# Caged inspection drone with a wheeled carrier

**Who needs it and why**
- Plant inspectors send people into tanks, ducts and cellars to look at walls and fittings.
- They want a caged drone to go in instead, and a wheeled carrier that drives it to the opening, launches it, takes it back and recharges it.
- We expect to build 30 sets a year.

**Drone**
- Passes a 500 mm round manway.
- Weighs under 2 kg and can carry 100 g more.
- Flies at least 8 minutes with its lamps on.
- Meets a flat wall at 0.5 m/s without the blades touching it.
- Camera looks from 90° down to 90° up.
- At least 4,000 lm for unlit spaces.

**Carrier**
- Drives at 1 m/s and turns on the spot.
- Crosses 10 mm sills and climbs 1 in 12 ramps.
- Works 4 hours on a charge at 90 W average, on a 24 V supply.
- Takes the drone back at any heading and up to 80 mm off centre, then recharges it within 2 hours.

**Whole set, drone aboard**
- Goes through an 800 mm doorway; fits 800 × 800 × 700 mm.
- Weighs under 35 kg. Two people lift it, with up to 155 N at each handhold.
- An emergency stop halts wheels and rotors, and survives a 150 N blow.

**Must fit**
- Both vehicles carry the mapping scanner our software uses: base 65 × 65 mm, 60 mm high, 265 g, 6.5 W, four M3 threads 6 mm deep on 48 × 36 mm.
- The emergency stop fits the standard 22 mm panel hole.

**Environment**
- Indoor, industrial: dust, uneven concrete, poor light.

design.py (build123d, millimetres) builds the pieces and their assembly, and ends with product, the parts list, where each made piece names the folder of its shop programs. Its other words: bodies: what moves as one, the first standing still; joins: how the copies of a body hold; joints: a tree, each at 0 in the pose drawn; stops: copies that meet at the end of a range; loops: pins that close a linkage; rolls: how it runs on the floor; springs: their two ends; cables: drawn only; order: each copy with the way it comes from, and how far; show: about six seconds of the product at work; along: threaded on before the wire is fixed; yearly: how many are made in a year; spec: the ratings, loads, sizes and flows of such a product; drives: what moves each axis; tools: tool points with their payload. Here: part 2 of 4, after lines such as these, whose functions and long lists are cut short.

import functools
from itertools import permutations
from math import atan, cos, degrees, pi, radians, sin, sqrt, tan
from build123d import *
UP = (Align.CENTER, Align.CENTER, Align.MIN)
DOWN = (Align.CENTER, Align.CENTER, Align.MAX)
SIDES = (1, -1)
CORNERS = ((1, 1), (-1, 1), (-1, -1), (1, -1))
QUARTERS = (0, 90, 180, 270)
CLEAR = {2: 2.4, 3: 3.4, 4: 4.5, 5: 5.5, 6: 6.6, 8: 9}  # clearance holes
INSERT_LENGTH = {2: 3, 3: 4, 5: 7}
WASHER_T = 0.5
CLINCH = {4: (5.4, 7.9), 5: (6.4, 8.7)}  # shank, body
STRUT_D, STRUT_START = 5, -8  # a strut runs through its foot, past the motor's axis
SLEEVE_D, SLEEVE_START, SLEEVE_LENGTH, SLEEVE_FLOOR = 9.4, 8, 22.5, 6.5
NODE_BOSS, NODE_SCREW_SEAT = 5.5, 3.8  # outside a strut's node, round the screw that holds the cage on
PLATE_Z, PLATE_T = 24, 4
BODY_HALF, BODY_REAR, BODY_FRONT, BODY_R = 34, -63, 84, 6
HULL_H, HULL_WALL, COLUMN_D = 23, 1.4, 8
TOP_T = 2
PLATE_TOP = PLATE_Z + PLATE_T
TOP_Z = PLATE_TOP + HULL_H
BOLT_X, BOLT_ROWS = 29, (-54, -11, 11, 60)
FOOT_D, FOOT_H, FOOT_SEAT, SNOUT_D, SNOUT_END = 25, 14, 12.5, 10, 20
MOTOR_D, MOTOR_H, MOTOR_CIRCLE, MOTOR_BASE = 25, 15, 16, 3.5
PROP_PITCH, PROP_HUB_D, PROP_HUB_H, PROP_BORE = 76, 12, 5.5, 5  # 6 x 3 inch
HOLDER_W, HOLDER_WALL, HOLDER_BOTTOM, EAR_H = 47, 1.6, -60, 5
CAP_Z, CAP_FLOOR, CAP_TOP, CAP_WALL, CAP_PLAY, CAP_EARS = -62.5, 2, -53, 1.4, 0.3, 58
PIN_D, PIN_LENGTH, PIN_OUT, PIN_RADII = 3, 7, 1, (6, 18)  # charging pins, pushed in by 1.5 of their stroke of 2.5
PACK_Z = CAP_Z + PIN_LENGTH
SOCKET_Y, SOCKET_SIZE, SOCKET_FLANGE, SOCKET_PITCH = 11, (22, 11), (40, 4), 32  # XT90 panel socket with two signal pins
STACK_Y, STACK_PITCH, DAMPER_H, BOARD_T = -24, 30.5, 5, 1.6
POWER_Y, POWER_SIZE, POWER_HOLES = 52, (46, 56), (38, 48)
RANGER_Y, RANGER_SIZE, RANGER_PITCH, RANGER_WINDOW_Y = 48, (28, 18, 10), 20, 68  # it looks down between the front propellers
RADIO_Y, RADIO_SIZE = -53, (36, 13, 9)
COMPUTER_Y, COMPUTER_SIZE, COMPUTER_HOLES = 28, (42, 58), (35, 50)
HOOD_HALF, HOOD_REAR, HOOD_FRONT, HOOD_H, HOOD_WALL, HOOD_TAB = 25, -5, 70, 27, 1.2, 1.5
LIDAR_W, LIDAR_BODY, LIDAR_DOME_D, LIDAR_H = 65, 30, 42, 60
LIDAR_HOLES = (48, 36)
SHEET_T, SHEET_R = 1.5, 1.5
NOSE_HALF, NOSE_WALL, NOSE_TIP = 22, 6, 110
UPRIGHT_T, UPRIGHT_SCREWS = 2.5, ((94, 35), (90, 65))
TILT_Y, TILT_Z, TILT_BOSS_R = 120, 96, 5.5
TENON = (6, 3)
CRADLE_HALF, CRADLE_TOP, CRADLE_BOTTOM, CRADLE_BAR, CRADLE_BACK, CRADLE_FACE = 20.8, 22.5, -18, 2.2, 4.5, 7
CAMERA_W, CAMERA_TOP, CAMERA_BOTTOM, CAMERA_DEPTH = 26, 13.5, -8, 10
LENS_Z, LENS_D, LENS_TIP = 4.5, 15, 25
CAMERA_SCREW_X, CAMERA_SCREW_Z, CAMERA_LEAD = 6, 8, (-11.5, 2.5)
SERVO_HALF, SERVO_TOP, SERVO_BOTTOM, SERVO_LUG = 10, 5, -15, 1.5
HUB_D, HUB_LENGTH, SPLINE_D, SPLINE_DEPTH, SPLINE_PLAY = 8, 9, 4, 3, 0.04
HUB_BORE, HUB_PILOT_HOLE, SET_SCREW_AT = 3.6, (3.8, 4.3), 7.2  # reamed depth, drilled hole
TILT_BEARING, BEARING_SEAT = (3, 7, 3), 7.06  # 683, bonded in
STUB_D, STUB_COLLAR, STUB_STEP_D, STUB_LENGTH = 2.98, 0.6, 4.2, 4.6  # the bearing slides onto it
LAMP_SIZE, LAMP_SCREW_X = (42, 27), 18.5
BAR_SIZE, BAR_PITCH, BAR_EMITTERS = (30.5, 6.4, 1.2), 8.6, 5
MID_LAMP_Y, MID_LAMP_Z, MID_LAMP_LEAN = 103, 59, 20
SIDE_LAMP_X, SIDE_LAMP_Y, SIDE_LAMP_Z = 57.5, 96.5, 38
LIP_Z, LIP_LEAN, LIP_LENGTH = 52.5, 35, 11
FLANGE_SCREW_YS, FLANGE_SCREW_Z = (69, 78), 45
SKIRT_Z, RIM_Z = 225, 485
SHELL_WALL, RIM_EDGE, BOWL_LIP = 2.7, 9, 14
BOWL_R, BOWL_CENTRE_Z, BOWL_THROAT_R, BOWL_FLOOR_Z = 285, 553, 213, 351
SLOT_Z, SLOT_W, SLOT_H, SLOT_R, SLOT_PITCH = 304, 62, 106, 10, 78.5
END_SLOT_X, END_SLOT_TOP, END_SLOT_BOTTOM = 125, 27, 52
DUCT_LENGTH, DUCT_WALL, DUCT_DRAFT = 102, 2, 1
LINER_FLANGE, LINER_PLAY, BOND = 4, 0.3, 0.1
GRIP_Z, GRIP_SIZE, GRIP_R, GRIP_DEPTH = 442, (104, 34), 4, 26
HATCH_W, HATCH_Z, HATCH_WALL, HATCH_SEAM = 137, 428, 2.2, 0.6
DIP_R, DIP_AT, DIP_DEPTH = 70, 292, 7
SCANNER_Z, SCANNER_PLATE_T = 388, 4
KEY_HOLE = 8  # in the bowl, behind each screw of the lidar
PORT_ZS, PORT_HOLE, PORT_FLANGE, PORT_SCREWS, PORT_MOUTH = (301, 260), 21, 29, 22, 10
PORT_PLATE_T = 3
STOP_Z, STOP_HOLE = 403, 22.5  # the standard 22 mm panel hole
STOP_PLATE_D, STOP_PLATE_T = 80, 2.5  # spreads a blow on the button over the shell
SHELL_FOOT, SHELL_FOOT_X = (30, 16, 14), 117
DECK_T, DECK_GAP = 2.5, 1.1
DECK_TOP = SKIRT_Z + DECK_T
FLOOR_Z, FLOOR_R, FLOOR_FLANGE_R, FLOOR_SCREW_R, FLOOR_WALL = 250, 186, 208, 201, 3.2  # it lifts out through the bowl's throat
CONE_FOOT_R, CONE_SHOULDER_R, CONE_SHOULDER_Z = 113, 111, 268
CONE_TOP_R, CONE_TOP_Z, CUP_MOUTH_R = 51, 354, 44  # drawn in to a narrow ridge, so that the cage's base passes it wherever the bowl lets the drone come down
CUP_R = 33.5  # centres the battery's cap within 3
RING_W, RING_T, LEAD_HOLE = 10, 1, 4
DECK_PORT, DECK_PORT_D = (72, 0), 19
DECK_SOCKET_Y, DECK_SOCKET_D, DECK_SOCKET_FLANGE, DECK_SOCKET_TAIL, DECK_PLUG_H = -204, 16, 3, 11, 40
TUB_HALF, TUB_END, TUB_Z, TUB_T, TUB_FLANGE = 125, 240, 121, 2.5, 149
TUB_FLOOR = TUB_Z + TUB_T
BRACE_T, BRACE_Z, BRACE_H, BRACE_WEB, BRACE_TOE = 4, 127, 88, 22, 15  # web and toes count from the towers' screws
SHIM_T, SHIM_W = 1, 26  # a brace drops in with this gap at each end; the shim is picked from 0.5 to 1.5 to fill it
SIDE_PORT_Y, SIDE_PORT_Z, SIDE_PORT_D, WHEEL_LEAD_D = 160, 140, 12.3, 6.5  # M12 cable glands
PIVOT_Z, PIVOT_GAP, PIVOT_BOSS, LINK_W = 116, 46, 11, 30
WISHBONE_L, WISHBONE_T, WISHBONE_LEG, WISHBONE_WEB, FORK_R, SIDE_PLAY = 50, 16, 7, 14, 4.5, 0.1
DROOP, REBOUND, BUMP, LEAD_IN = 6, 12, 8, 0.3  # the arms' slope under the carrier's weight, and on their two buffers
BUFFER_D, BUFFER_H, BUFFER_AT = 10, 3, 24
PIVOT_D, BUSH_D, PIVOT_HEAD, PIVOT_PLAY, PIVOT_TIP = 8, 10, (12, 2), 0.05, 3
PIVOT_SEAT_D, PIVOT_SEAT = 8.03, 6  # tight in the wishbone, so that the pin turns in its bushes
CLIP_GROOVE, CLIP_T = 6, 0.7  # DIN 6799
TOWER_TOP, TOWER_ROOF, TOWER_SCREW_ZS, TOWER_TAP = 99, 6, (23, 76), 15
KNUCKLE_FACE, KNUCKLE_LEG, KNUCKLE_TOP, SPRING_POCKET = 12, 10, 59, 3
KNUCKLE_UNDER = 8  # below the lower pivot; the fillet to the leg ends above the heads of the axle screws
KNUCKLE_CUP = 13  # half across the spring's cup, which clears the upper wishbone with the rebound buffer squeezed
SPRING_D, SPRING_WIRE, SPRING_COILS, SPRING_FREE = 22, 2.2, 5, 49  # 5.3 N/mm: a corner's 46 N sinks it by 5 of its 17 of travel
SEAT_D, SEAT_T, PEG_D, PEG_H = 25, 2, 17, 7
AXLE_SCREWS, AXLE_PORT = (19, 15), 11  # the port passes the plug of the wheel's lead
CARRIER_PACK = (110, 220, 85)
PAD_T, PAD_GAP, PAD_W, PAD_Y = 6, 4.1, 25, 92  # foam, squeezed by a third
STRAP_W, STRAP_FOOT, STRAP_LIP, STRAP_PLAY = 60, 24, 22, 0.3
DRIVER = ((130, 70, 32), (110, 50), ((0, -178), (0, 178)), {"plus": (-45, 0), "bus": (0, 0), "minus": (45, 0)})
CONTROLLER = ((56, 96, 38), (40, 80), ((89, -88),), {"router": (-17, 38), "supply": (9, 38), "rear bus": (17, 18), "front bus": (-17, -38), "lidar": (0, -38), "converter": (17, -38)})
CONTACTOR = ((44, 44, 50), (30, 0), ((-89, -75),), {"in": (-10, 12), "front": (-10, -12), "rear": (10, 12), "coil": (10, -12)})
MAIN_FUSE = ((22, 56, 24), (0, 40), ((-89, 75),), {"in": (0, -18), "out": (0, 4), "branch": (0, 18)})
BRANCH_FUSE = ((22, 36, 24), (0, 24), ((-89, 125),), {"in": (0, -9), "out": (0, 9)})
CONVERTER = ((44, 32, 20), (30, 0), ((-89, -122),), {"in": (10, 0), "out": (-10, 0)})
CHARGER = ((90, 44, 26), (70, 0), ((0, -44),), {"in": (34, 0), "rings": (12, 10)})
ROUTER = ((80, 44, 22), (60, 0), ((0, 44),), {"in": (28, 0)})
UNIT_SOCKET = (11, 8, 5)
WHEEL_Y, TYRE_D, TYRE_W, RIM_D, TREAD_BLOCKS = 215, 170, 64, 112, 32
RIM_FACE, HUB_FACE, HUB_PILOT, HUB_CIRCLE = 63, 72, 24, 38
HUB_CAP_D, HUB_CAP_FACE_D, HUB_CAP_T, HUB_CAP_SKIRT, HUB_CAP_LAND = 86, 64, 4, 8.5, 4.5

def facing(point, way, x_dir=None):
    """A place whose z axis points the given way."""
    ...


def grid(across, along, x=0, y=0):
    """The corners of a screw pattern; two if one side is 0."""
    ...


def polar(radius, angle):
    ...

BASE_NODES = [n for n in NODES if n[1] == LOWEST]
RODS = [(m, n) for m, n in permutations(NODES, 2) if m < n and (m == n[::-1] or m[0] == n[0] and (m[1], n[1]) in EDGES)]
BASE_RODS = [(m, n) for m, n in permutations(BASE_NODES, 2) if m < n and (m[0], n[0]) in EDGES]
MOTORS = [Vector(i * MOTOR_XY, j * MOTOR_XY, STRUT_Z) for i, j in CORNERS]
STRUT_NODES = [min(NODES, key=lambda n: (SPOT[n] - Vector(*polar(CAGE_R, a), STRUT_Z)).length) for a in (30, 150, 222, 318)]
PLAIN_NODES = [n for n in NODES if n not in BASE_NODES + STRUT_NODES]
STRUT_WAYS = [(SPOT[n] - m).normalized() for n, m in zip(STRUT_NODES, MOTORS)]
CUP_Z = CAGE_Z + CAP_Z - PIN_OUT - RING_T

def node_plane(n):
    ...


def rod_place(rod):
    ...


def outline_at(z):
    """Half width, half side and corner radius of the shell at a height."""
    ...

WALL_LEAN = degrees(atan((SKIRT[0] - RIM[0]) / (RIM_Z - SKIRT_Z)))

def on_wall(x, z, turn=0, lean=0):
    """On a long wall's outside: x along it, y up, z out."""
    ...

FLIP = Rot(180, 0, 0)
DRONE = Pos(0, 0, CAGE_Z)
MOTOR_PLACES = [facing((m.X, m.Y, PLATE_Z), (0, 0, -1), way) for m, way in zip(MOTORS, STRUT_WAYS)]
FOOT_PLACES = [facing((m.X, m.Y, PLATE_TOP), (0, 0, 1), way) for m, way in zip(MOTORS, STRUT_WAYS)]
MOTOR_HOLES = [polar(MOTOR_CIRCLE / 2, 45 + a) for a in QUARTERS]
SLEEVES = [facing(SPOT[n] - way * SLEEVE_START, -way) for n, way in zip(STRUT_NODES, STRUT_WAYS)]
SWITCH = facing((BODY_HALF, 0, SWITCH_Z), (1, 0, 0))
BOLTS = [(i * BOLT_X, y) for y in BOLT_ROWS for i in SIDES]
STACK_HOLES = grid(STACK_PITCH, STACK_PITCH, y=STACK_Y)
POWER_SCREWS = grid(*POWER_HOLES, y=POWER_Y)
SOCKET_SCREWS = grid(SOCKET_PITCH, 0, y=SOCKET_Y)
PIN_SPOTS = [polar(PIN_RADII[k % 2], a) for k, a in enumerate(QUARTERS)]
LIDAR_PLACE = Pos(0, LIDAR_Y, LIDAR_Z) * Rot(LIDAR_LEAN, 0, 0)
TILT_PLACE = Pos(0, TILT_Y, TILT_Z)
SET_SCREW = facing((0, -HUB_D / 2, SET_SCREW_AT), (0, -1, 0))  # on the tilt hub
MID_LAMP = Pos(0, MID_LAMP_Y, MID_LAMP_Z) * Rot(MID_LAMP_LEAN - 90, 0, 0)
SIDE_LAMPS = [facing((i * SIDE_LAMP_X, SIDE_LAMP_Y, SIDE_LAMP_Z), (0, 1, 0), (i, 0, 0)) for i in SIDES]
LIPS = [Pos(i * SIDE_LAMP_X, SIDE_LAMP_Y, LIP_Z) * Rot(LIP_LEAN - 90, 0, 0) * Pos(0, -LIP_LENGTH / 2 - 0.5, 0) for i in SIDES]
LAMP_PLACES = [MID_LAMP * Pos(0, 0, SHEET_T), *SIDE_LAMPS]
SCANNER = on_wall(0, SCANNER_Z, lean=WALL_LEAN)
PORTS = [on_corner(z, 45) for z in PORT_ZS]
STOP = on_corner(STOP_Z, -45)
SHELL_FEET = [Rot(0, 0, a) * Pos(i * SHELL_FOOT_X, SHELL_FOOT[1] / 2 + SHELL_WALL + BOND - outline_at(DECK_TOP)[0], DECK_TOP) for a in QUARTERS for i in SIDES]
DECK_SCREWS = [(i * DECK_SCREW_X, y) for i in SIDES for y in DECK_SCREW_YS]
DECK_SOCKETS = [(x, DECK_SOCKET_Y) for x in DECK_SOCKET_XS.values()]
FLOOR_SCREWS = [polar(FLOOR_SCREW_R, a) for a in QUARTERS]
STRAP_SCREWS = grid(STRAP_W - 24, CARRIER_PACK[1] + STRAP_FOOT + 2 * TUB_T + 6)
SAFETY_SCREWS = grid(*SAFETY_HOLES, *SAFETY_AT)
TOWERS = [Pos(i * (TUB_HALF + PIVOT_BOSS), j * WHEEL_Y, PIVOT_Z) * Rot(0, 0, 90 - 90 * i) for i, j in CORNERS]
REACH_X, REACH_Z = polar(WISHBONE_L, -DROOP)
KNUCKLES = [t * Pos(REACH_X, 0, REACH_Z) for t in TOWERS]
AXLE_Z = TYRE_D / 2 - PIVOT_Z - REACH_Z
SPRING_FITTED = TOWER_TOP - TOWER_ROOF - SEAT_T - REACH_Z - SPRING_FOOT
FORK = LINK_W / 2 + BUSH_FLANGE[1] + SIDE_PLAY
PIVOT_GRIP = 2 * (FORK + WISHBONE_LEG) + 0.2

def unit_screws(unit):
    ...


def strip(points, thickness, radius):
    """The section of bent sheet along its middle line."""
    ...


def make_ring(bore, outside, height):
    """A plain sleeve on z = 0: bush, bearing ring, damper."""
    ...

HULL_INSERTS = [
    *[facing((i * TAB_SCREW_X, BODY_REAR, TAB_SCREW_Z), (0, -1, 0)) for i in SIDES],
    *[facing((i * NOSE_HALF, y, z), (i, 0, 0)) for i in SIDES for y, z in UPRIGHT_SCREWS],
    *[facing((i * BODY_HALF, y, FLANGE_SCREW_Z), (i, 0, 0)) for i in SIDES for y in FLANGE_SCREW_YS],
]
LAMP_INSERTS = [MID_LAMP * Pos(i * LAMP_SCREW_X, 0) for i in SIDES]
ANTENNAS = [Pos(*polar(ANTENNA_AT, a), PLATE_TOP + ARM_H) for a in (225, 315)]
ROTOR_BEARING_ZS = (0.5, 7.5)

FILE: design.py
def make_right_lamp_bracket():
    """A panel for the board, a flange back along the hull, and a lip that leans back for one more row of emitters."""
    half, low = SHEET_T / 2, SIDE_LAMP_Z - LAMP_SIZE[1] / 2
    outer, mid_y = SIDE_LAMP_X + LAMP_SIZE[0] / 2, SIDE_LAMP_Y - half
    knee = LIP_Z - half * tan(radians(LIP_LEAN / 2))
    lip_y, lip_z = polar(LIP_LENGTH, 90 + LIP_LEAN)
    with BuildPart() as bracket:
        with BuildSketch(Plane.XY.offset(low)):
            add(strip([(BODY_HALF + half, FLANGE_SCREW_YS[0] - 5), (BODY_HALF + half, mid_y), (outer, mid_y)], SHEET_T, SHEET_R))
        extrude(amount=LIP_Z - 2.5 - low)
        with BuildSketch(Plane.YZ.offset(outer)):
            add(strip([(mid_y, low), (mid_y, knee), (mid_y + lip_y, knee + lip_z)], SHEET_T, SHEET_R))
        extrude(amount=BODY_HALF + 5 - outer)
        with Locations(*HULL_INSERTS[6:8]):
            Cylinder(CLEAR[3] / 2, 3 * SHEET_T, mode=Mode.SUBTRACT)
        with Locations(*[SIDE_LAMPS[0] * Pos(i * LAMP_SCREW_X, 0) for i in SIDES]):
            Cylinder(CLEAR[2] / 2, 3 * SHEET_T, mode=Mode.SUBTRACT)
    return bracket.part


def make_left_lamp_bracket():
    return mirror(make_right_lamp_bracket(), Plane.YZ)


# ---- Mast and camera. The cradle's pieces count from the tilt axis. ----
def make_upright():
    """Drawn flat: x is the drone's y, y its height."""
    with BuildPart() as upright:
        with BuildSketch() as outline:
            with BuildLine():
                front, back = ((TILT_Y + dy, TILT_Z + dz) for dy, dz in (polar(TILT_BOSS_R, -20), polar(TILT_BOSS_R, 125)))
                Polyline(back, (HOOD_FRONT + 2, TOP_Z + 16), (HOOD_FRONT + 2, TOP_Z + 3), (BODY_FRONT + 1, TOP_Z + 3), (BODY_FRONT + 1, PLATE_TOP), (MID_LAMP_Y, PLATE_TOP), (NOSE_TIP - 1, TOP_Z - 6), front)
                ThreePointArc(front, (TILT_Y, TILT_Z + TILT_BOSS_R), back)
            make_face()
            fillet([v for v in outline.vertices() if v.Y < TILT_Z - 10], 2)
            with Locations((TILT_Y, TILT_Z)):
                SlotOverall(TENON[0] + 0.1, TENON[1] + 0.1, mode=Mode.SUBTRACT)
            for y, z, d in ((111, 84, 7), (101, 79, 7), (107, 72, 6), (80, 63, 6), (101, 62, 7), (95, 50, 9)):  # lightening holes
                with Locations((y, z)):
                    Circle(d / 2, mode=Mode.SUBTRACT)
        extrude(amount=UPRIGHT_T)
        with Locations(*UPRIGHT_SCREWS):
            Hole(CLEAR[3] / 2)
    return upright.part


def make_cradle():
    """A guard loop round the camera's back plate, with an ear on each side."""
    height, middle = CRADLE_TOP - CRADLE_BOTTOM, (CRADLE_TOP + CRADLE_BOTTOM) / 2
    with BuildPart() as cradle:
        with BuildSketch(Plane.XZ.offset(-CRADLE_FACE)):
            with Locations((0, middle)):
                RectangleRounded(2 * CRADLE_HALF, height, 7)
            with Locations((0, (CRADLE_TOP - CRADLE_BAR + CAMERA_BOTTOM) / 2)):
                RectangleRounded(2 * (CRADLE_HALF - CRADLE_BAR), CRADLE_TOP - CRADLE_BAR - CAMERA_BOTTOM, 4.8, mode=Mode.SUBTRACT)
            with Locations((0, (CAMERA_TOP + CAMERA_BOTTOM) / 2)):
                Rectangle(CAMERA_W, CAMERA_TOP - CAMERA_BOTTOM)
            for i in SIDES:
                with Locations((i * (CAMERA_W / 2 + 2), CAMERA_TOP + 2.8)):
                    Rectangle(10, 2.6, rotation=i * 50)
        extrude(amount=CRADLE_FACE - CRADLE_BACK)
        with Locations((0, CRADLE_FACE, CAMERA_BOTTOM - 0.2)):  # shelf under the camera
            Box(CAMERA_W + 4, 8, 1.6, align=(Align.CENTER, Align.MIN, Align.MAX))
        with Locations(*[(i * (SERVO_HALF + 1), CRADLE_BACK, SERVO_BOTTOM + 3) for i in SIDES]):  # ribs beside the servo
            Box(1.6, 5, 6, align=(Align.CENTER, Align.MAX, Align.CENTER))
        for i in SIDES:
            with BuildSketch(Plane.YZ.offset(i * CRADLE_HALF)):
                Circle(TILT_BOSS_R)
                Rectangle(CRADLE_FACE, 2 * TILT_BOSS_R - 2, align=(Align.MIN, Align.CENTER))
            extrude(amount=-i * (TILT_BEARING[2] + 1))
        with Locations(facing((CRADLE_HALF, 0, 0), (1, 0, 0))):
            Cylinder(HUB_D / 2 + 0.4, 10, mode=Mode.SUBTRACT)
        with Locations(facing((-CRADLE_HALF, 0, 0), (-1, 0, 0))):
            CounterBoreHole(2.8, BEARING_SEAT / 2, TILT_BEARING[2], depth=6)
        with Locations(*[facing((i * CAMERA_SCREW_X, CRADLE_FACE, CAMERA_SCREW_Z), (0, 1, 0)) for i in SIDES]):
            Hole(CLEAR[2] / 2, 4)
        with Locations((-CAMERA_W / 2, CRADLE_FACE, CAMERA_LEAD[1])):
            Box(6, 6, 3, mode=Mode.SUBTRACT)
    return cradle.part


def make_camera():
    height, middle = CAMERA_TOP - CAMERA_BOTTOM, (CAMERA_TOP + CAMERA_BOTTOM) / 2
    front = CRADLE_FACE + CAMERA_DEPTH
    with BuildPart() as camera:
        for y in (CRADLE_FACE, front):
            with BuildSketch(Plane.XZ.offset(-y)):
                with Locations((0, middle)):
                    RectangleRounded(CAMERA_W, height, 1.5)
        with BuildSketch(Plane.XZ.offset(-front - 4)):
            with Locations((0, LENS_Z)):
                RectangleRounded(LENS_D + 1, LENS_D + 1, 6)
        loft(ruled=True)
        with Locations(*[facing((i * CAMERA_SCREW_X, CRADLE_FACE, CAMERA_SCREW_Z), (0, 1, 0)) for i in SIDES]):
            Cylinder(1, 5.5, align=UP, mode=Mode.SUBTRACT)
    return camera.part


def make_lens():
    length = LENS_TIP - CRADLE_FACE - CAMERA_DEPTH - 4
    with BuildPart() as lens:
        Cylinder(LENS_D / 2, length, align=UP)
        chamfer(lens.edges().sort_by(Axis.Z)[-1], 0.6)
        with Locations((0, 0, length)):
            Cone(3, LENS_D / 2 - 1.5, 1.4, align=DOWN, mode=Mode.SUBTRACT)
        with Locations((0, 0, length - 1.4)):
            Cone(2.6, 1.2, 0.8, align=UP)
    return lens.part


def make_servo_case():
    with BuildPart() as case:
        with Locations((0, 0, SERVO_TOP)):
            Box(2 * SERVO_HALF, 2 * CRADLE_BACK, SERVO_TOP - SERVO_BOTTOM, align=DOWN)
        with Locations((0, CRADLE_BACK - SERVO_LUG / 2, SERVO_TOP)):
            Box(2 * SERVO_HALF - 2, SERVO_LUG, 6, align=UP)
        with Locations(facing((SERVO_HALF, 0, 0), (1, 0, 0))):
            Cylinder(4, 2, align=UP)
            Cylinder(1.52, 12, mode=Mode.SUBTRACT)
        with Locations(*[facing((i * CAMERA_SCREW_X, CRADLE_BACK, CAMERA_SCREW_Z), (0, 1, 0)) for i in SIDES]):
            Hole(1.1, 3)
    return case.part


def make_servo_output():
    """From inside the hub's bore back into the case."""
    with BuildPart() as output:
        Cylinder((SPLINE_D - SPLINE_PLAY) / 2, SPLINE_DEPTH + 0.9, align=DOWN)
        Cylinder(1.5, 11.9, align=DOWN)
    return output.part


def tenon():
    with BuildPart() as key:
        with BuildSketch():
            SlotOverall(*TENON)
        extrude(amount=-UPRIGHT_T)
    return key.part


def make_tilt_hub():
    with BuildPart() as hub:
        Cylinder(HUB_D / 2, HUB_LENGTH, align=UP)
        chamfer(hub.edges().sort_by(Axis.Z)[-1], 0.3)
        add(tenon())
        with Locations((0, 0, HUB_LENGTH)):
            Hole(SPLINE_D / 2, HUB_BORE)
            Hole(HUB_PILOT_HOLE[0] / 2, HUB_PILOT_HOLE[1])
        with Locations(SET_SCREW):
            Hole(1, HUB_D / 2)
    return hub.part


def make_tilt_stub():
    gap = NOSE_HALF - CRADLE_HALF
    with BuildPart() as stub:
        Cylinder(HUB_D / 2, STUB_COLLAR, align=UP)
        Cylinder(STUB_STEP_D / 2, gap, align=UP)
        Cylinder(STUB_D / 2, STUB_LENGTH, align=UP)
        chamfer(stub.edges().sort_by(Axis.Z)[-1], 0.3)
        add(tenon())
    return stub.part


# ---- Carrier: shell ----
def octagon(z, inset=0):
    half, side, radius = outline_at(z)
    a, b = half - inset, side - inset * tan(radians(22.5))
    with BuildSketch(Plane.XY.offset(z)) as outline:
        Polygon((a, b), (b, a), (-b, a), (-a, b), (-a, -b), (-b, -a), (b, -a), (a, -b), align=None)
        fillet(outline.vertices(), radius - inset)
    return outline.sketch


@functools.cache
def shell_body(inset=0, below=0):
    """The solid inside the shell's skin, or inside a face that lies inset behind it."""
    with BuildPart() as body:
        loft([octagon(SKIRT_Z - below, inset), octagon(RIM_Z - inset, inset)], ruled=True)
        fillet(body.faces().sort_by(Axis.Z)[-1].edges(), RIM_EDGE - inset)
        with BuildSketch(Plane.XZ) as bowl:
            with Locations((0, BOWL_CENTRE_Z)):
                Circle(BOWL_R + inset)
            with Locations((0, RIM_Z - inset)):
                Rectangle(BOWL_R + 15, RIM_Z - BOWL_FLOOR_Z, align=(Align.MIN, Align.MAX), mode=Mode.INTERSECT)
                Rectangle(BOWL_R + 15, 10, align=(Align.MIN, Align.MIN))
            fillet(bowl.vertices().sort_by_distance((BOWL_R - 8, RIM_Z - inset))[0], BOWL_LIP - inset)
        revolve(axis=Axis.Z, mode=Mode.SUBTRACT)
    return body.part


def slot_outline(hand, grow=0):
    """A duct's mouth: hand 0 is the plain one, 1 and -1 the tapered ones at a wall's ends."""
    with BuildSketch() as outline:
        if hand:
            Polygon(*[(hand * x, y) for x, y in ((0, -SLOT_H / 2), (END_SLOT_BOTTOM, -SLOT_H / 2), (END_SLOT_TOP, SLOT_H / 2), (0, SLOT_H / 2))][::hand], align=None)
            fillet(outline.vertices(), SLOT_R - 2)
            offset(amount=grow or 1e-3)
        else:
            RectangleRounded(SLOT_W + 2 * grow, SLOT_H + 2 * grow, SLOT_R + grow)
    return outline.sketch


def grip_outline(grow=0):
    with BuildSketch() as outline:
        RectangleRounded(GRIP_SIZE[0] + 2 * grow, GRIP_SIZE[1] + 2 * grow, GRIP_R + grow)
    return outline.sketch


SLOTS = [(0, 0), (SLOT_PITCH, 0), (-SLOT_PITCH, 0), (END_SLOT_X, 1), (-END_SLOT_X, -1)]  # x, hand
SHELL_HOLES = [
    *[(SCANNER * Pos(*hole), CLEAR[3]) for hole in grid(*LIDAR_HOLES)],
    *[(port, PORT_HOLE) for port in PORTS],
    *[(port * Pos(*hole), CLEAR[3]) for port in PORTS for hole in grid(PORT_SCREWS, PORT_SCREWS)],
    (STOP, STOP_HOLE),
]


def key_hole(x, y):
    """Where the axis of a lidar screw comes out in the bowl; z points into the bowl."""
    place = SCANNER * Pos(x, y) * FLIP
    start, way = place.position - Vector(0, 0, BOWL_CENTRE_Z), (place * Pos(0, 0, 1)).position - place.position
    nearest = -start.dot(way)
    return place * Pos(0, 0, nearest - sqrt(BOWL_R**2 - start.length**2 + nearest**2))


KEY_HOLES = [key_hole(x, y) for x, y in grid(*LIDAR_HOLES)]


def hatch_zone(inset=0, lift=0):
    with BuildPart() as zone:
        with Locations(Rot(0, 0, -45) * Pos(BOWL_THROAT_R, 0, HATCH_Z + lift)):
            Box(BOWL_THROAT_R, HATCH_W - 2 * inset, RIM_Z, align=(Align.MIN, Align.CENTER, Align.MIN))
    return zone.part


def make_shell():
    opening = DUCT_WALL + LINER_PLAY
    with BuildPart() as shell:
        add(shell_body())
        for place, d in SHELL_HOLES:
            with Locations(place):
                Hole(d / 2, 2 * SHELL_WALL)
        add(shell_body(SHELL_WALL, 1), mode=Mode.SUBTRACT)
        with Locations((0, 0, BOWL_FLOOR_Z)):
            Cylinder(BOWL_THROAT_R, 60, mode=Mode.SUBTRACT)
        with Locations(*KEY_HOLES):
            Cylinder(KEY_HOLE / 2, 30, mode=Mode.SUBTRACT)
        for turn in QUARTERS:
            with BuildSketch(Plane(on_wall(0, SLOT_Z, turn))):
                for x, hand in SLOTS:
                    with Locations((x, 0)):
                        add(slot_outline(hand, opening))
            with BuildSketch(Plane(on_wall(0, GRIP_Z, turn))):
                add(grip_outline(opening))
            extrude(amount=16, both=True, mode=Mode.SUBTRACT)
        add(hatch_zone(), mode=Mode.SUBTRACT)
    return shell.part


def wall_plane(depth):
    """In a liner's frame, the plane that lies so deep behind the leaning wall's outside."""
    return Plane(Pos(0, 0, -depth) * Rot(-WALL_LEAN, 0, 0))


def wall_slab(outline, front, back):
    with BuildPart() as slab:
        extrude(outline, amount=20, both=True)
        split(bisect_by=wall_plane(front), keep=Keep.BOTTOM)
        split(bisect_by=wall_plane(back), keep=Keep.TOP)
    return slab.part


def duct_taper(hand, grow, start=5, end=-DUCT_LENGTH):
    with BuildPart() as taper:
        loft([Pos(0, 0, z) * slot_outline(hand, grow + z * tan(radians(DUCT_DRAFT))) for z in (start, end)], ruled=True)
    return taper.part


def duct(hand):
    """Its nose fills the wall's opening; the flange is bonded behind the wall."""
    seat = SHELL_WALL + BOND
    with BuildPart() as tube:
        add(duct_taper(hand, DUCT_WALL))
        split(bisect_by=wall_plane(seat + 1), keep=Keep.BOTTOM)
        add(wall_slab(slot_outline(hand, DUCT_WALL + LINER_FLANGE), seat, seat + DUCT_WALL))
        add(wall_slab(slot_outline(hand, DUCT_WALL), 0, seat + 1))
        add(duct_taper(hand, 0, 6, -DUCT_LENGTH - 1), mode=Mode.SUBTRACT)
    return tube.part


def make_duct():
    return duct(0)


def make_right_duct():
    return duct(1)


def make_left_duct():
    return duct(-1)


def make_hand_cup():
    seat = SHELL_WALL + BOND
    floor = lambda grow: Pos(0, 7, -GRIP_DEPTH - grow) * RectangleRounded(GRIP_SIZE[0] - 10 + 2 * grow, GRIP_SIZE[1] - 14 + 2 * grow, GRIP_R + grow, mode=Mode.PRIVATE)
    outer, inner = floor(1.5), floor(0)
    with BuildPart() as cup:
        loft([grip_outline(1.5), outer], ruled=True)
        split(bisect_by=wall_plane(seat), keep=Keep.BOTTOM)
        add(wall_slab(grip_outline(DUCT_WALL + LINER_FLANGE), seat, seat + 1.5))
        add(wall_slab(grip_outline(DUCT_WALL), 0, seat + 1))
        loft([Pos(0, 0, 2) * grip_outline(0.4), inner], ruled=True, mode=Mode.SUBTRACT)
    return cup.part


def make_rim_insert():
    """Stands on the floor of the notch in one corner, with a dip in its top and a web at each end."""
    dip = Rot(0, 0, -45) * Pos(DIP_AT, 0, RIM_Z + DIP_R - DIP_DEPTH) * Rot(90, 0, 0)
    with BuildPart() as backing:
        with Locations(dip):
            Sphere(DIP_R + HATCH_WALL)
        add(shell_body(1, 1), mode=Mode.INTERSECT)
    with BuildPart() as insert:
        add(shell_body() & hatch_zone(HATCH_SEAM, BOND))
        add(shell_body(HATCH_WALL, 2) & hatch_zone(HATCH_SEAM + 1.5, -1), mode=Mode.SUBTRACT)
        add(backing.part)
        with Locations(dip):
            Sphere(DIP_R, mode=Mode.SUBTRACT)
    return insert.part


def make_shell_foot():
    width, depth, height = SHELL_FOOT
    with BuildPart() as foot:
        with BuildSketch(Plane.YZ):
            Polygon((-depth / 2, 0), (depth / 2, 0), (depth / 2, height - 3), (depth / 2 - 3, height), (height * tan(radians(WALL_LEAN)) - depth / 2, height), align=None)
        extrude(amount=width / 2, both=True)
        Cylinder(3, INSERT_LENGTH[5] + 4, align=UP, mode=Mode.SUBTRACT)
    return foot.part


def make_scanner_plate():
    with BuildPart() as plate:
        with BuildSketch():
            RectangleRounded(LIDAR_W + 1, LIDAR_W - 1, 5)
        extrude(amount=SCANNER_PLATE_T)
        with Locations(*grid(*LIDAR_HOLES)):
            Hole(2)
    return plate.part


PORT_GAP = (PORTS[0].position - PORTS[1].position).length
PORT_TAPS = [hole for y in (0, -PORT_GAP) for hole in grid(PORT_SCREWS, PORT_SCREWS, y=y)]


def make_port_plate():
    with BuildPart() as plate:
        with BuildSketch():
            with Locations((0, -PORT_GAP / 2)):
                RectangleRounded(PORT_FLANGE + 5, PORT_GAP + PORT_FLANGE + 5, 4)
        extrude(amount=PORT_PLATE_T)
        with Locations((0, 0), (0, -PORT_GAP)):
            Hole(PORT_HOLE / 2)
        with Locations(*PORT_TAPS):
            Hole(1.5)
    return plate.part


def make_panel_socket():
    with BuildPart() as socket:
        with BuildSketch():
            RectangleRounded(PORT_FLANGE, PORT_FLANGE, 3)
        extrude(amount=2.5)
        Cylinder(11, PORT_MOUTH, align=UP)
        Cylinder(PORT_HOLE / 2 - 0.4, 22, align=DOWN)
        with Locations((0, 13, 2)):
            Box(13, 5, PORT_MOUTH + 2, align=UP)  # the lid's hinge
        with Locations((0, 0, PORT_MOUTH)):
            Hole(8.5, 8)
        with Locations(*grid(PORT_SCREWS, PORT_SCREWS)):
            Hole(CLEAR[3] / 2)
    return socket.part


def make_power_switch():
    with BuildPart() as switch:
        add(make_panel_socket())
        Cylinder(7, PORT_MOUTH - 4, align=UP)  # the button, under the lid
    return switch.part


def make_socket_lid():
    with BuildPart() as lid:
        with BuildSketch():
            Circle(12)
            Polygon((-5, -10), (-1.5, -16.5), (1.5, -16.5), (5, -10), align=None)
            with Locations((0, 13)):
                Rectangle(13.2, 5.2, mode=Mode.SUBTRACT)
        extrude(amount=4)
        Cylinder(9, 5, align=UP)
        Cylinder(8.52, 3, align=DOWN)
    return lid.part


def make_stop_button():
    with BuildPart() as button:
        with Locations((0, 0, 18)):
            Cylinder(15, 12, align=UP)
        fillet(button.edges().sort_by(Axis.Z)[-1], 5)
        Cylinder(9, 18, align=UP)
        Cylinder(14, 6, align=UP)
        Cylinder(11, 14, align=DOWN)
        Cylinder(10, 36, align=DOWN)
    return button.part


def make_stop_plate():
    return make_ring(STOP_HOLE, STOP_PLATE_D, STOP_PLATE_T)


# ---- Carrier: landing floor ----
def floor_section(inset):
    """Half a section through all that lies under the landing floor's skin, or a face inset under it."""
    flange = DECK_TOP + FLOOR_WALL
    with BuildSketch(Plane.XZ) as section:
        Polygon((-20, SKIRT_Z - 20), (FLOOR_FLANGE_R + 20, SKIRT_Z - 20), (FLOOR_FLANGE_R + 20, flange), (FLOOR_R + 5, flange), (FLOOR_R, FLOOR_Z), (CONE_FOOT_R, FLOOR_Z),
                (CONE_SHOULDER_R, CONE_SHOULDER_Z), (CONE_TOP_R, CONE_TOP_Z), (CUP_MOUTH_R, CONE_TOP_Z), (CUP_R, CUP_Z), (-20, CUP_Z), align=None)
        fillet([v for v in section.vertices() if 0 < v.X < FLOOR_FLANGE_R], 5)
        if inset:
            offset(amount=-inset)
        Rectangle(FLOOR_FLANGE_R + 10, 2 * RIM_Z, align=(Align.MIN, Align.CENTER), mode=Mode.INTERSECT)
    return section.sketch


def make_landing_floor():
    with BuildPart() as floor:
        revolve(floor_section(0) - floor_section(FLOOR_WALL), Axis.Z)
        with Locations((0, 0, DECK_TOP)):
            Cylinder(FLOOR_FLANGE_R, RIM_Z, align=UP, mode=Mode.INTERSECT)
        with Locations(*FLOOR_SCREWS):
            Hole(CLEAR[4] / 2)
        with Locations(*[(r, 0) for r in PIN_RADII]):  # the rings' leads
            Hole(LEAD_HOLE / 2)
    return floor.part


def make_inner_ring():
    return make_ring(2 * PIN_RADII[0] - RING_W, 2 * PIN_RADII[0] + RING_W, RING_T)


def make_outer_ring():
    return make_ring(2 * PIN_RADII[1] - RING_W, 2 * PIN_RADII[1] + RING_W, RING_T)


# ---- Carrier: chassis ----
DECK_UNITS = unit_screws(CHARGER) + unit_screws(ROUTER)


def make_deck():
    with BuildPart() as deck:
        extrude(Pos(0, 0, -SKIRT_Z) * octagon(SKIRT_Z, SHELL_WALL + DECK_GAP), amount=DECK_T)
        with Locations(*[(foot.position.X, foot.position.Y) for foot in SHELL_FEET]):
            Hole(CLEAR[5] / 2)
        with Locations(*DECK_SCREWS):
            Hole(CLINCH[5][0] / 2)
        with Locations(*FLOOR_SCREWS):
            Hole(CLINCH[4][0] / 2)
        with Locations(*DECK_UNITS):
            Hole(CLEAR[4] / 2)
        with Locations(DECK_PORT):
            Hole(DECK_PORT_D / 2)
        with Locations(*DECK_SOCKETS):
            Hole(DECK_SOCKET_D / 2 + 0.2)
    return deck.part


def make_deck_socket():
    with BuildPart() as socket:
        with BuildSketch():
            RegularPolygon(9, 6, major_radius=False, rotation=30)
        extrude(amount=DECK_SOCKET_FLANGE)
        Cylinder(6, DECK_SOCKET_FLANGE + 9, align=UP)
        Cylinder(DECK_SOCKET_D / 2, DECK_SOCKET_TAIL, align=DOWN)
        with BuildSketch(Plane.XY.offset(DECK_SOCKET_FLANGE + 9)):  # the keyed mouth
            Circle(4.2)
            with Locations((0, 4)):
                Rectangle(1.4, 2, mode=Mode.SUBTRACT)
        extrude(amount=-7, mode=Mode.SUBTRACT)
    return socket.part


def make_deck_plug():
    with BuildPart() as plug:
        Cylinder(7.5, 14, align=UP)
        with Locations((0, 0, 14)):
            Cone(6.5, 4.5, DECK_PLUG_H - 14, align=UP)
        Cylinder(6, 9.5, align=UP, mode=Mode.SUBTRACT)
    return plug.part


TUB_UNITS = [hole for unit in (DRIVER, CONTROLLER, CONTACTOR, MAIN_FUSE, BRANCH_FUSE, CONVERTER) for hole in unit_screws(unit)]
SIDE_PORTS = [facing((i * TUB_HALF, j * SIDE_PORT_Y, SIDE_PORT_Z), (-i, 0, 0)) for i, j in CORNERS]
TOWER_SCREWS = [t * facing((-PIVOT_BOSS - TUB_T, 0, z), (-1, 0, 0)) for t in TOWERS for z in TOWER_SCREW_ZS]


def make_tub():
    half = TUB_T / 2
    side, end, floor, top = TUB_HALF - half, TUB_END - half, TUB_Z + half, SKIRT_Z - half
    relief = 2 * TUB_T + 1
    with BuildPart() as tub:
        with BuildSketch(Plane.XZ):
            add(strip([(-TUB_FLANGE, top), (-side, top), (-side, floor), (side, floor), (side, top), (TUB_FLANGE, top)], TUB_T, TUB_T))
        extrude(amount=TUB_END, both=True)
        with Locations((0, TUB_END, TUB_Z), (0, -TUB_END, TUB_Z)):
            Box(2 * TUB_FLANGE, 2 * relief, 2 * relief, mode=Mode.SUBTRACT)
        with BuildSketch(Plane.YZ):
            add(strip([(-end, SKIRT_Z - 0.5), (-end, floor), (end, floor), (end, SKIRT_Z - 0.5)], TUB_T, TUB_T))
        extrude(amount=TUB_HALF - relief, both=True)
        with Locations((0, end, TUB_Z + relief), (0, -end, TUB_Z + relief)):
            Box(2 * (TUB_HALF - TUB_T - 0.5), TUB_T, SKIRT_Z - 0.5 - TUB_Z - relief, align=UP)
        for spots, z, d in ((TUB_UNITS + STRAP_SCREWS, floor, CLEAR[4]), (SAFETY_SCREWS, floor, 4.2), (DECK_SCREWS, top, CLEAR[5])):
            with Locations(*[(x, y, z) for x, y in spots]):
                Cylinder(d / 2, 2 * TUB_T, mode=Mode.SUBTRACT)
        for places, d in ((TOWER_SCREWS, CLEAR[8]), (SIDE_PORTS, SIDE_PORT_D)):
            with Locations(*places):
                Cylinder(d / 2, 3 * TUB_T, mode=Mode.SUBTRACT)
    return tub.part


def make_tub_brace():
    """A channel across the tub's end, clamped by the screws of both towers. It counts from the middle between them."""
    side, web = TUB_HALF - TUB_T - SHIM_T - BRACE_T / 2, BRACE_WEB - BRACE_T / 2
    with BuildPart() as brace:
        with BuildSketch(Plane.XY.offset(BRACE_Z)):
            add(strip([(-side, -BRACE_TOE), (-side, web), (side, web), (side, -BRACE_TOE)], BRACE_T, BRACE_T))
        extrude(amount=BRACE_H)
        with BuildSketch(Plane.YZ):
            with Locations(*[(0, PIVOT_Z + z) for z in TOWER_SCREW_ZS]):
                Circle(CLEAR[8] / 2)
        extrude(amount=TUB_HALF, both=True, mode=Mode.SUBTRACT)
    return brace.part


def make_brace_shim():
    """Drawn flat, with y the height over the lower pivot. It stands a little above the brace, for a grip."""
    with BuildPart() as shim:
        with BuildSketch():
            with Locations((0, BRACE_Z - PIVOT_Z)):
                RectangleRounded(SHIM_W, BRACE_H + 4, 4, align=(Align.CENTER, Align.MIN))
        extrude(amount=SHIM_T)
        with Locations(*[(0, z) for z in TOWER_SCREW_ZS]):
            Hole(CLEAR[8] / 2 + 0.5)
    return shim.part


def make_battery_strap():
    """A hat over the battery's length, with a lip down each side."""
    half = TUB_T / 2
    side, end = (size / 2 + STRAP_PLAY + half for size in CARRIER_PACK[:2])
    top = CARRIER_PACK[2] + PAD_GAP + half
    with BuildPart() as strap:
        with BuildSketch(Plane.YZ):
            add(strip([(-end - STRAP_FOOT, half), (-end, half), (-end, top), (end, top), (end, half), (end + STRAP_FOOT, half)], TUB_T, TUB_T))
        extrude(amount=STRAP_W / 2, both=True)
        with BuildSketch(Plane.XZ):
            add(strip([(-side, top - STRAP_LIP), (-side, top), (side, top), (side, top - STRAP_LIP)], TUB_T, TUB_T))
        extrude(amount=STRAP_W / 3, both=True)
        with Locations(*STRAP_SCREWS):
            Hole(CLINCH[4][0] / 2)
    return strap.part


def make_battery_pad():
    with BuildPart() as pad:
        Box(STRAP_W, PAD_W, PAD_T, align=UP)
    return pad.part


def make_carrier_battery():
    with BuildPart() as pack:
        Box(*CARRIER_PACK, align=UP)
        fillet(pack.edges(), 4)
    return pack.part

def make_unit(unit, fins=0, end_sockets=0):
    """A bought box with tapped holes underneath, keyed sockets on top, and fins if it runs warm. end_sockets: the length of one more in each end."""
    (width, depth, height), pattern, _, sockets = unit
    socket_w, socket_d, socket_h = UNIT_SOCKET
    with BuildPart() as box:
        Box(width, depth, height, align=UP)
        fillet(box.edges().filter_by(Axis.Z), 3)
        if fins:
            with Locations((0, 0, height)):
                with GridLocations((width - 8) / fins, 1, fins, 1):
                    Box((width - 8) / fins - 2, depth, 12, mode=Mode.SUBTRACT)
        with Locations(*[(x, y, height) for x, y in sockets.values()]):
            Box(socket_w + 3, socket_d + 3, 6, align=DOWN)
            Box(*UNIT_SOCKET, align=DOWN, mode=Mode.SUBTRACT)
            with Locations((0, socket_d / 2)):
                Box(2, 2, socket_h, align=DOWN)
        if end_sockets:
            with Locations(*[(i * width / 2, 0, SIDE_PORT_Z - TUB_FLOOR) for i in SIDES]):
                Box(2 * socket_h, end_sockets, socket_d + 2, mode=Mode.SUBTRACT)
        with Locations(*grid(*pattern)):
            Cylinder(2, 8, align=UP, mode=Mode.SUBTRACT)
    return box.part


# ---- Carrier: suspension and wheels ----
def mouths(link, d):
    return [edge for edge in link.edges().filter_by(GeomType.CIRCLE) if abs(2 * edge.radius - d) < 0.01]


def make_tower():
    """Two pivots, a lug between them whose buffers stop both wishbones, and a roof for the spring."""
    lug, roof, tip = WISHBONE_L / 2 + 6, TOWER_TOP - TOWER_ROOF, REACH_X + SEAT_D / 2
    bump = lambda x: (x, x * tan(radians(BUMP)) + (WISHBONE_T / 2 + BUFFER_H) / cos(radians(BUMP)))
    rebound = lambda x: (x, PIVOT_GAP - x * tan(radians(REBOUND)) - (WISHBONE_T / 2 + BUFFER_H) / cos(radians(REBOUND)))
    with BuildPart() as tower:
        with BuildSketch(Plane.XZ) as profile:
            Polygon((-PIVOT_BOSS, -PIVOT_BOSS), (PIVOT_BOSS, -PIVOT_BOSS), bump(PIVOT_BOSS), bump(lug), rebound(lug), rebound(PIVOT_BOSS), (PIVOT_BOSS, roof - 22), (PIVOT_BOSS + 22, roof),
                    (tip, roof), (tip, TOWER_TOP), (-PIVOT_BOSS, TOWER_TOP), align=None)
            fillet([v for v in profile.vertices() if PIVOT_BOSS - 1 < v.X < tip - 1 and abs(v.X - lug) > 1], 5.5)
            with Locations((0, 0), (0, PIVOT_GAP)):
                Circle(BUSH_D / 2, mode=Mode.SUBTRACT)
        extrude(amount=LINK_W / 2, both=True)
        chamfer(mouths(tower, BUSH_D), LEAD_IN)
        with Locations(*[facing((-PIVOT_BOSS, 0, z), (1, 0, 0)) for z in TOWER_SCREW_ZS]):
            Cylinder(4, TOWER_TAP + 3, align=UP, mode=Mode.SUBTRACT)
        with Locations((REACH_X, 0, TOWER_TOP)):
            Hole(CLEAR[5] / 2)
    return tower.part


def make_wishbone():
    with BuildPart() as wishbone:
        with BuildSketch(Plane.XZ):
            with Locations((WISHBONE_L / 2, 0)):
                SlotCenterToCenter(WISHBONE_L, WISHBONE_T)
            with Locations((0, 0), (WISHBONE_L, 0)):
                Circle(PIVOT_D / 2, mode=Mode.SUBTRACT)
        extrude(amount=FORK + WISHBONE_LEG, both=True)
        chamfer(mouths(wishbone, PIVOT_D), LEAD_IN)
        with BuildSketch():
            with Locations(*[(WISHBONE_L / 2 + i * (WISHBONE_WEB + WISHBONE_L) / 2, 0) for i in SIDES]):
                RectangleRounded(WISHBONE_L, 2 * FORK, FORK_R)
        extrude(amount=WISHBONE_T, both=True, mode=Mode.SUBTRACT)
    return wishbone.part


def make_knuckle():
    cup, leg, bottom = KNUCKLE_CUP, KNUCKLE_FACE - KNUCKLE_LEG, AXLE_Z - 16
    with BuildPart() as knuckle:
        with BuildSketch(Plane.XZ) as profile:
            Polygon((leg, bottom), (KNUCKLE_FACE, bottom), (KNUCKLE_FACE, KNUCKLE_TOP - 11), (cup, KNUCKLE_TOP - 6), (cup, KNUCKLE_TOP), (-cup, KNUCKLE_TOP), (-cup, KNUCKLE_TOP - 4),
                    (1 - PIVOT_BOSS, KNUCKLE_TOP - 10), (1 - PIVOT_BOSS, -KNUCKLE_UNDER), (leg, -KNUCKLE_UNDER), align=None)
            fillet([v for v in profile.vertices() if bottom + 1 < v.Y < KNUCKLE_TOP - 7], 5.5)
            with Locations((0, 0), (0, PIVOT_GAP)):
                Circle(BUSH_D / 2, mode=Mode.SUBTRACT)
        extrude(amount=LINK_W / 2, both=True)
        chamfer(mouths(knuckle, BUSH_D), LEAD_IN)
        with Locations((0, 0, KNUCKLE_TOP)):
            Hole(SPRING_D / 2 + 0.5, SPRING_POCKET)
        with Locations(facing((KNUCKLE_FACE, 0, AXLE_Z), (1, 0, 0), (0, 1, 0))):
            Hole(AXLE_PORT / 2)
            with Locations(*grid(*AXLE_SCREWS)):
                Hole(CLEAR[5] / 2)
    return knuckle.part


def make_pivot_pin():
    with BuildPart() as pin:
        Cylinder(PIVOT_HEAD[0] / 2, PIVOT_HEAD[1], align=UP)
        Cylinder((PIVOT_D - PIVOT_PLAY) / 2, PIVOT_GRIP + PIVOT_TIP, align=DOWN)
        chamfer(pin.edges().sort_by(Axis.Z)[0], 0.5)
        Cylinder(PIVOT_SEAT_D / 2, PIVOT_SEAT, align=DOWN)
        with BuildSketch(Plane.XY.offset(-PIVOT_GRIP)):
            Circle(PIVOT_D)
            Circle(CLIP_GROOVE / 2, mode=Mode.SUBTRACT)
        extrude(amount=-CLIP_T - 0.1, mode=Mode.SUBTRACT)
    return pin.part


def make_spring_seat():
    with BuildPart() as seat:
        Cylinder(SEAT_D / 2, SEAT_T, align=UP)
        Cylinder(PEG_D / 2, SEAT_T + PEG_H, align=UP)
        chamfer(seat.edges().sort_by(Axis.Z)[-1], 1)
        Hole(2.5)
    return seat.part


def make_spring():
    return make_ring(SPRING_D - 2 * SPRING_WIRE, SPRING_D, SPRING_FITTED)


# A wheel counts from the knuckle's face, z outward.
WHEEL_BEARING, WHEEL_BEARING_ZS = (15, 32, 9), (8, 50)  # 6002
HUB_SCREWS = [polar(HUB_CIRCLE / 2, 40 + 120 * k) for k in range(3)]


def make_hub_stator():
    with BuildPart() as stator:
        Cylinder(33, 7, align=UP)
        Cylinder(WHEEL_BEARING[0] / 2, 59, align=UP)
        with BuildSketch(Plane.XY.offset(19)):
            Circle(42)
            with PolarLocations(36, 18):
                Rectangle(14, 5, mode=Mode.SUBTRACT)
        extrude(amount=20)
        with Locations((0, 0, 39)):
            Cylinder(34, 9, align=UP)  # the planetary stage
        with Locations(*grid(*AXLE_SCREWS)):
            Cylinder(2.5, 7, align=UP, mode=Mode.SUBTRACT)
    return stator.part


def make_hub_rotor():
    rim, seat = RIM_D / 2, WHEEL_BEARING[1] / 2
    with BuildPart() as rotor:
        with BuildSketch(Plane.XZ):
            Polygon((42.5, 5), (rim, 5), (rim, RIM_FACE), (25, RIM_FACE), (25, HUB_FACE), (HUB_PILOT / 2 - 0.05, HUB_FACE), (HUB_PILOT / 2 - 0.05, HUB_FACE + HUB_CAP_T), (0, HUB_FACE + HUB_CAP_T), (0, 60),
                    (seat - 3, 60), (seat - 3, 59), (seat, 59), (seat, 50), (42.5, 50), align=None)
        revolve(axis=Axis.Z)
        with Locations((0, 0, 5), (0, 0, RIM_FACE)):
            with PolarLocations(rim - 6, 8):
                Cylinder(2.2, 2.4)  # heads of the rim's screws
        with Locations(*[(x, y, HUB_FACE) for x, y in HUB_SCREWS]):
            Hole(2.5, 8)
    return rotor.part


def make_hub_cover():
    with BuildPart() as cover:
        with BuildSketch(Plane.XZ):
            Polygon((34, 3.5), (41, 3.5), (42.5, 5), (42.5, 17), (WHEEL_BEARING[1] / 2, 17), (WHEEL_BEARING[1] / 2, 8), (34, 8), align=None)
        revolve(axis=Axis.Z)
    return cover.part


def make_tyre():
    radius, half, bore = TYRE_D / 2, TYRE_W / 2, RIM_D / 2
    with BuildPart() as tyre:
        with BuildSketch(Plane.XZ) as section:
            with Locations((bore, 0)):
                Rectangle(radius - bore, TYRE_W, align=(Align.MIN, Align.CENTER))
            fillet(section.vertices().group_by(Axis.X)[-1], 12)
            with Locations((radius, 18), (radius, -18)):
                Rectangle(4, 1.8, mode=Mode.SUBTRACT)
        revolve(axis=Axis.Z)
        with PolarLocations(radius, TREAD_BLOCKS, start_angle=180 / TREAD_BLOCKS):
            for i in SIDES:
                with Locations(Pos(-1.5, 0, i * (half - 6.5)) * Rot(0, -i * 22, 0)):
                    Box(6, 2, 16, mode=Mode.SUBTRACT)
                with Locations(Pos(0, 0, i * 9) * Rot(i * 25, 0, 0)):
                    Box(3.6, 1.8, 12, mode=Mode.SUBTRACT)
    return tyre.part


HUB_CAP_OUTSIDE = ((HUB_CAP_FACE_D / 2, HUB_CAP_T), (HUB_CAP_D / 2, HUB_CAP_LAND - HUB_CAP_SKIRT), (HUB_CAP_D / 2, -HUB_CAP_SKIRT))
HUB_CAP_INSIDE = ((HUB_CAP_D / 2 - 3, -HUB_CAP_SKIRT), (HUB_CAP_FACE_D / 2 - 2, 0), (HUB_PILOT / 2, 0), (HUB_PILOT / 2, HUB_CAP_T))


def make_hub_cap():
    with BuildPart() as cap:
        with BuildSketch(Plane.XZ):
            Polygon(*HUB_CAP_OUTSIDE, *HUB_CAP_INSIDE, align=None)
        revolve(axis=Axis.Z)
        with Locations(*HUB_SCREWS):
            Hole(CLEAR[5] / 2)
    return cap.part


# ---- Where the copies stand ----
def on_drone(places):
    return [DRONE * place for place in places]


def level(spots, z, turn=Rot(0, 0, 0)):
    return [Pos(x, y, z) * turn for x, y in spots]


def shifted(places, z, turn=Rot(0, 0, 0)):
    return [place * Pos(0, 0, z) * turn for place in places]


def patterned(places, spots, z, turn=Rot(0, 0, 0)):
    return [place * spot for place in places for spot in level(spots, z, turn)]


STACK_ZS = [PLATE_TOP + k * (DAMPER_H + BOARD_T) for k in range(3)]
STRUTS = [facing(m + way * STRUT_START, way) for m, way in zip(MOTORS, STRUT_WAYS)]
PROPS = shifted(MOTOR_PLACES, MOTOR_H + PROP_HUB_H / 2)
TILT_RIGHT = TILT_PLACE * facing((NOSE_HALF, 0, 0), (-1, 0, 0), (0, 1, 0))
TILT_LEFT = TILT_PLACE * facing((-NOSE_HALF, 0, 0), (1, 0, 0), (0, 1, 0))
STACK_TOPS = {1: SHEET_T, 2: HOOD_TAB, 3: HOOD_TAB}  # what each row of bolts holds down on the top plate
PIVOTS = [place * Pos(0, 0, z) for pair in zip(TOWERS, KNUCKLES) for z in (0, PIVOT_GAP) for place in pair]
PINS = [place * Rot(-90, 0, 0) * Pos(0, 0, PIVOT_GRIP / 2 - 0.1) for place in PIVOTS]
BUFFERS = [t * seat for t in TOWERS for seat in (Rot(0, -BUMP, 0) * Pos(BUFFER_AT, 0, WISHBONE_T / 2 + BUFFER_H), Pos(0, 0, PIVOT_GAP) * Rot(0, REBOUND, 0) * Pos(BUFFER_AT, 0, -WISHBONE_T / 2 - BUFFER_H) * FLIP)]
SEATS = [t * Pos(REACH_X, 0, TOWER_TOP - TOWER_ROOF) * FLIP for t in TOWERS]
SLOT_PLACES = {hand: [on_wall(x, SLOT_Z, turn) for turn in QUARTERS for x, h in SLOTS if h == hand] for hand in (0, 1, -1)}
HOME = [Pos(0, 0, 0)]

DRONE_PLACES = {
    "Cage node": [Location(node_plane(n)) for n in PLAIN_NODES],
    "Base node": [Location(node_plane(n)) for n in BASE_NODES],
    **{name: [Location(node_plane(n))] for name, n in zip(("Front right node", "Front left node", "Rear left node", "Rear right node"), STRUT_NODES)},
    "Cage rod": [rod_place(r) for r in RODS],
    "Base rod": [rod_place(r) for r in BASE_RODS],
    "Front strut": STRUTS[:2],
    "Rear strut": STRUTS[2:],
    "Strut isolator": shifted(SLEEVES, SLEEVE_FLOOR),
    "Strut sleeve": SLEEVES,
    "Sleeve insert": shifted(SLEEVES, 0, FLIP),
    "Cage screw, thread lock": shifted(SLEEVES, -SLEEVE_START - NODE_SCREW_SEAT, FLIP),
    "Strut foot": FOOT_PLACES,
    "Main plate": [Pos(0, 0, PLATE_Z)],
    "Top plate": [Pos(0, 0, TOP_Z)],
    "Hull": HOME,
    "Hood": [Pos(0, 0, TOP_Z + TOP_T)],
    "Frame bolt": [Pos(x, y, TOP_Z + TOP_T + STACK_TOPS.get(BOLT_ROWS.index(y), 0)) for x, y in BOLTS],
    "Frame nut": level(BOLTS[:2] + BOLTS[6:], PLATE_Z, FLIP),
    "Hull insert": HULL_INSERTS,
    "Hull screw": shifted(HULL_INSERTS[:2] + HULL_INSERTS[6:], SHEET_T),
    "Upright screw": shifted(HULL_INSERTS[2:6], UPRIGHT_T),
    "Motor stator": MOTOR_PLACES,
    "Motor bell": MOTOR_PLACES,
    "Motor bearing": [place * Pos(0, 0, z) for place in MOTOR_PLACES for z in ROTOR_BEARING_ZS],
    "Motor washer": patterned(FOOT_PLACES, MOTOR_HOLES[1::2], 0),
    "Motor screw, thread lock": patterned(FOOT_PLACES, MOTOR_HOLES[1::2], WASHER_T),
    "Foot screw, thread lock": patterned(FOOT_PLACES, MOTOR_HOLES[0::2], FOOT_SEAT),
    "Propeller CCW": [Pos(PROPS[k].position) * Rot(0, 0, 8) for k in (0, 2)],
    "Propeller CW": [Pos(PROPS[k].position) * Rot(0, 0, -8) for k in (1, 3)],
    "Propeller nut": shifted(MOTOR_PLACES, MOTOR_H + PROP_HUB_H),
    "Battery holder": HOME,
    "Holder insert": level(BOLTS[2:6], PLATE_Z - EAR_H + INSERT_LENGTH[3]),
    "Battery cap": HOME,
    "Drone battery": [Pos(0, 0, PACK_Z)],
    "Charging pin": level(PIN_SPOTS, CAP_Z),
    "Battery socket": [Pos(0, SOCKET_Y, PLATE_TOP)],
    "Battery socket screw": level(SOCKET_SCREWS, PLATE_Z, FLIP),
    "Speed controller": [Pos(0, STACK_Y, STACK_ZS[0] + DAMPER_H)],
    "Flight controller": [Pos(0, STACK_Y, STACK_ZS[1] + DAMPER_H)],
    "Power board": [Pos(0, POWER_Y, STACK_ZS[0] + DAMPER_H)],
    "Board damper": level(STACK_HOLES + POWER_SCREWS, STACK_ZS[0]) + level(STACK_HOLES, STACK_ZS[1]),
    "Stack screw": level(STACK_HOLES, PLATE_Z, FLIP),
    "Power board screw": level(POWER_SCREWS, PLATE_Z, FLIP),
    "Board nut": level(STACK_HOLES, STACK_ZS[2]) + level(POWER_SCREWS, STACK_ZS[1]),
    "Drone computer": [Pos(0, COMPUTER_Y, TOP_Z + TOP_T)],
    "Computer screw": level(grid(*COMPUTER_HOLES, y=COMPUTER_Y), TOP_Z, FLIP),
    "Drone switch": [SWITCH],
    "Drone switch nut": shifted([SWITCH], -HULL_WALL, FLIP),
    "Radio": [Pos(0, RADIO_Y, PLATE_TOP)],
    "Antenna": ANTENNAS,
    "Rangefinder": [Pos(0, RANGER_Y, PLATE_Z)],
    "Rangefinder screw": level(grid(RANGER_PITCH, 0, y=RANGER_Y), PLATE_TOP),
    "Lidar bracket": HOME,
    "Lidar": [LIDAR_PLACE],
    "Lidar window": [LIDAR_PLACE],
    "Lidar screw": patterned([LIDAR_PLACE], grid(*LIDAR_HOLES), -SHEET_T, FLIP),
    "Heat spreader": [MID_LAMP],
    "Right lamp bracket": HOME,
    "Left lamp bracket": HOME,
    "Lamp board": LAMP_PLACES,
    "LED bar": patterned(LAMP_PLACES, [(0, k * BAR_PITCH) for k in (-1, 0, 1)], BOARD_T) + LIPS,
    "Lamp insert": LAMP_INSERTS,
    "Mid lamp screw": patterned(LAMP_PLACES[:1], grid(2 * LAMP_SCREW_X, 0), BOARD_T),
    "Side lamp screw": patterned(SIDE_LAMPS, grid(2 * LAMP_SCREW_X, 0), BOARD_T),
    "Side lamp nut": patterned(SIDE_LAMPS, grid(2 * LAMP_SCREW_X, 0), -SHEET_T, FLIP * Rot(0, 0, 90)),
    "Upright": [facing((x, 0, 0), (1, 0, 0), (0, 1, 0)) for x in (NOSE_HALF, -NOSE_HALF - UPRIGHT_T)],
    "Tilt hub": [TILT_RIGHT],
    "Hub set screw": shifted([TILT_RIGHT * SET_SCREW], (SPLINE_D - SPLINE_PLAY - HUB_D) / 2 + 2),
    "Tilt stub": [TILT_LEFT],
    "Tilt bearing inner": shifted([TILT_LEFT], NOSE_HALF - CRADLE_HALF),
    "Tilt bearing outer": shifted([TILT_LEFT], NOSE_HALF - CRADLE_HALF),
    "Servo output": shifted([TILT_RIGHT], HUB_LENGTH - SPLINE_DEPTH, FLIP),
    "Servo case": [TILT_PLACE],
    "Cradle": [TILT_PLACE],
    "Camera": [TILT_PLACE],
    "Lens": [TILT_PLACE * facing((0, CRADLE_FACE + CAMERA_DEPTH + 4, LENS_Z), (0, 1, 0))],
    "Camera screw": [TILT_PLACE * facing((i * CAMERA_SCREW_X, CRADLE_BACK - SERVO_LUG, CAMERA_SCREW_Z), (0, -1, 0)) for i in SIDES],
}
PLACES = {name: on_drone(places) for name, places in DRONE_PLACES.items()} | {
    "Shell": HOME,
    "Rim insert": HOME,
    "Duct": SLOT_PLACES[0],
    "Right duct": SLOT_PLACES[1],
    "Left duct": SLOT_PLACES[-1],
    "Hand cup": [on_wall(0, GRIP_Z, turn) for turn in QUARTERS],
    "Shell foot": SHELL_FEET,
    "Shell insert": shifted(SHELL_FEET, 0, FLIP),
    "Shell screw": shifted(SHELL_FEET, -DECK_T, FLIP),
    "Scanner plate": [SCANNER],
    "Carrier lidar": shifted([SCANNER], SCANNER_PLATE_T, Rot(0, 0, 180)),
    "Carrier lidar window": shifted([SCANNER], SCANNER_PLATE_T),
    "Carrier lidar washer": patterned([SCANNER], grid(*LIDAR_HOLES), -SHELL_WALL, FLIP),
    "Carrier lidar screw": patterned([SCANNER], grid(*LIDAR_HOLES), -SHELL_WALL - WASHER_T, FLIP),
    "Port plate": shifted(PORTS[:1], -SHELL_WALL - PORT_PLATE_T),
    "Charging socket": PORTS[:1],
    "Charging socket lid": shifted(PORTS[:1], PORT_MOUTH),
    "Power switch": PORTS[1:],
    "Power switch lid": shifted(PORTS[1:], PORT_MOUTH),
    "Socket screw": patterned(PORTS, grid(PORT_SCREWS, PORT_SCREWS), 2.5),
    "Stop button": [STOP],
    "Stop plate": shifted([STOP], -SHELL_WALL, FLIP),
    "Stop button nut": shifted([STOP], -SHELL_WALL - STOP_PLATE_T, FLIP),
    "Landing floor": HOME,
    "Inner ring": [Pos(0, 0, CUP_Z)],
    "Outer ring": [Pos(0, 0, CUP_Z)],
    "Spring washer": level(FLOOR_SCREWS, DECK_TOP + FLOOR_WALL) + level(DECK_UNITS, SKIRT_Z, FLIP),
    "Floor screw": level(FLOOR_SCREWS, DECK_TOP + FLOOR_WALL + WASHER_T),
    "Floor nut": level(FLOOR_SCREWS, SKIRT_Z, FLIP),
    "Deck": [Pos(0, 0, SKIRT_Z)],
    "Deck screw": level(DECK_SCREWS, SKIRT_Z - TUB_T, FLIP),  # from below: these six free the whole body from the chassis
    "Deck nut": level(DECK_SCREWS, DECK_TOP),
    "Deck grommet": level([DECK_PORT], SKIRT_Z),
    "Deck socket": level(DECK_SOCKETS, DECK_TOP),
    "Deck socket nut": level(DECK_SOCKETS, SKIRT_Z, FLIP * Rot(0, 0, 30)),
    "Deck plug": level(DECK_SOCKETS, DECK_TOP + DECK_SOCKET_FLANGE),
    "Dock charger": level(CHARGER[2], DECK_TOP),
    "Router": level(ROUTER[2], DECK_TOP),
    "Tub": HOME,
    "Tub brace": [Rot(0, 0, turn) * Pos(0, WHEEL_Y) for turn in (0, 180)],
    "Brace shim": [t * facing((-PIVOT_BOSS - TUB_T - SHIM_T, 0, 0), (1, 0, 0), (0, 1, 0)) for t in TOWERS],
    "Cable gland": shifted(SIDE_PORTS, 0, FLIP),
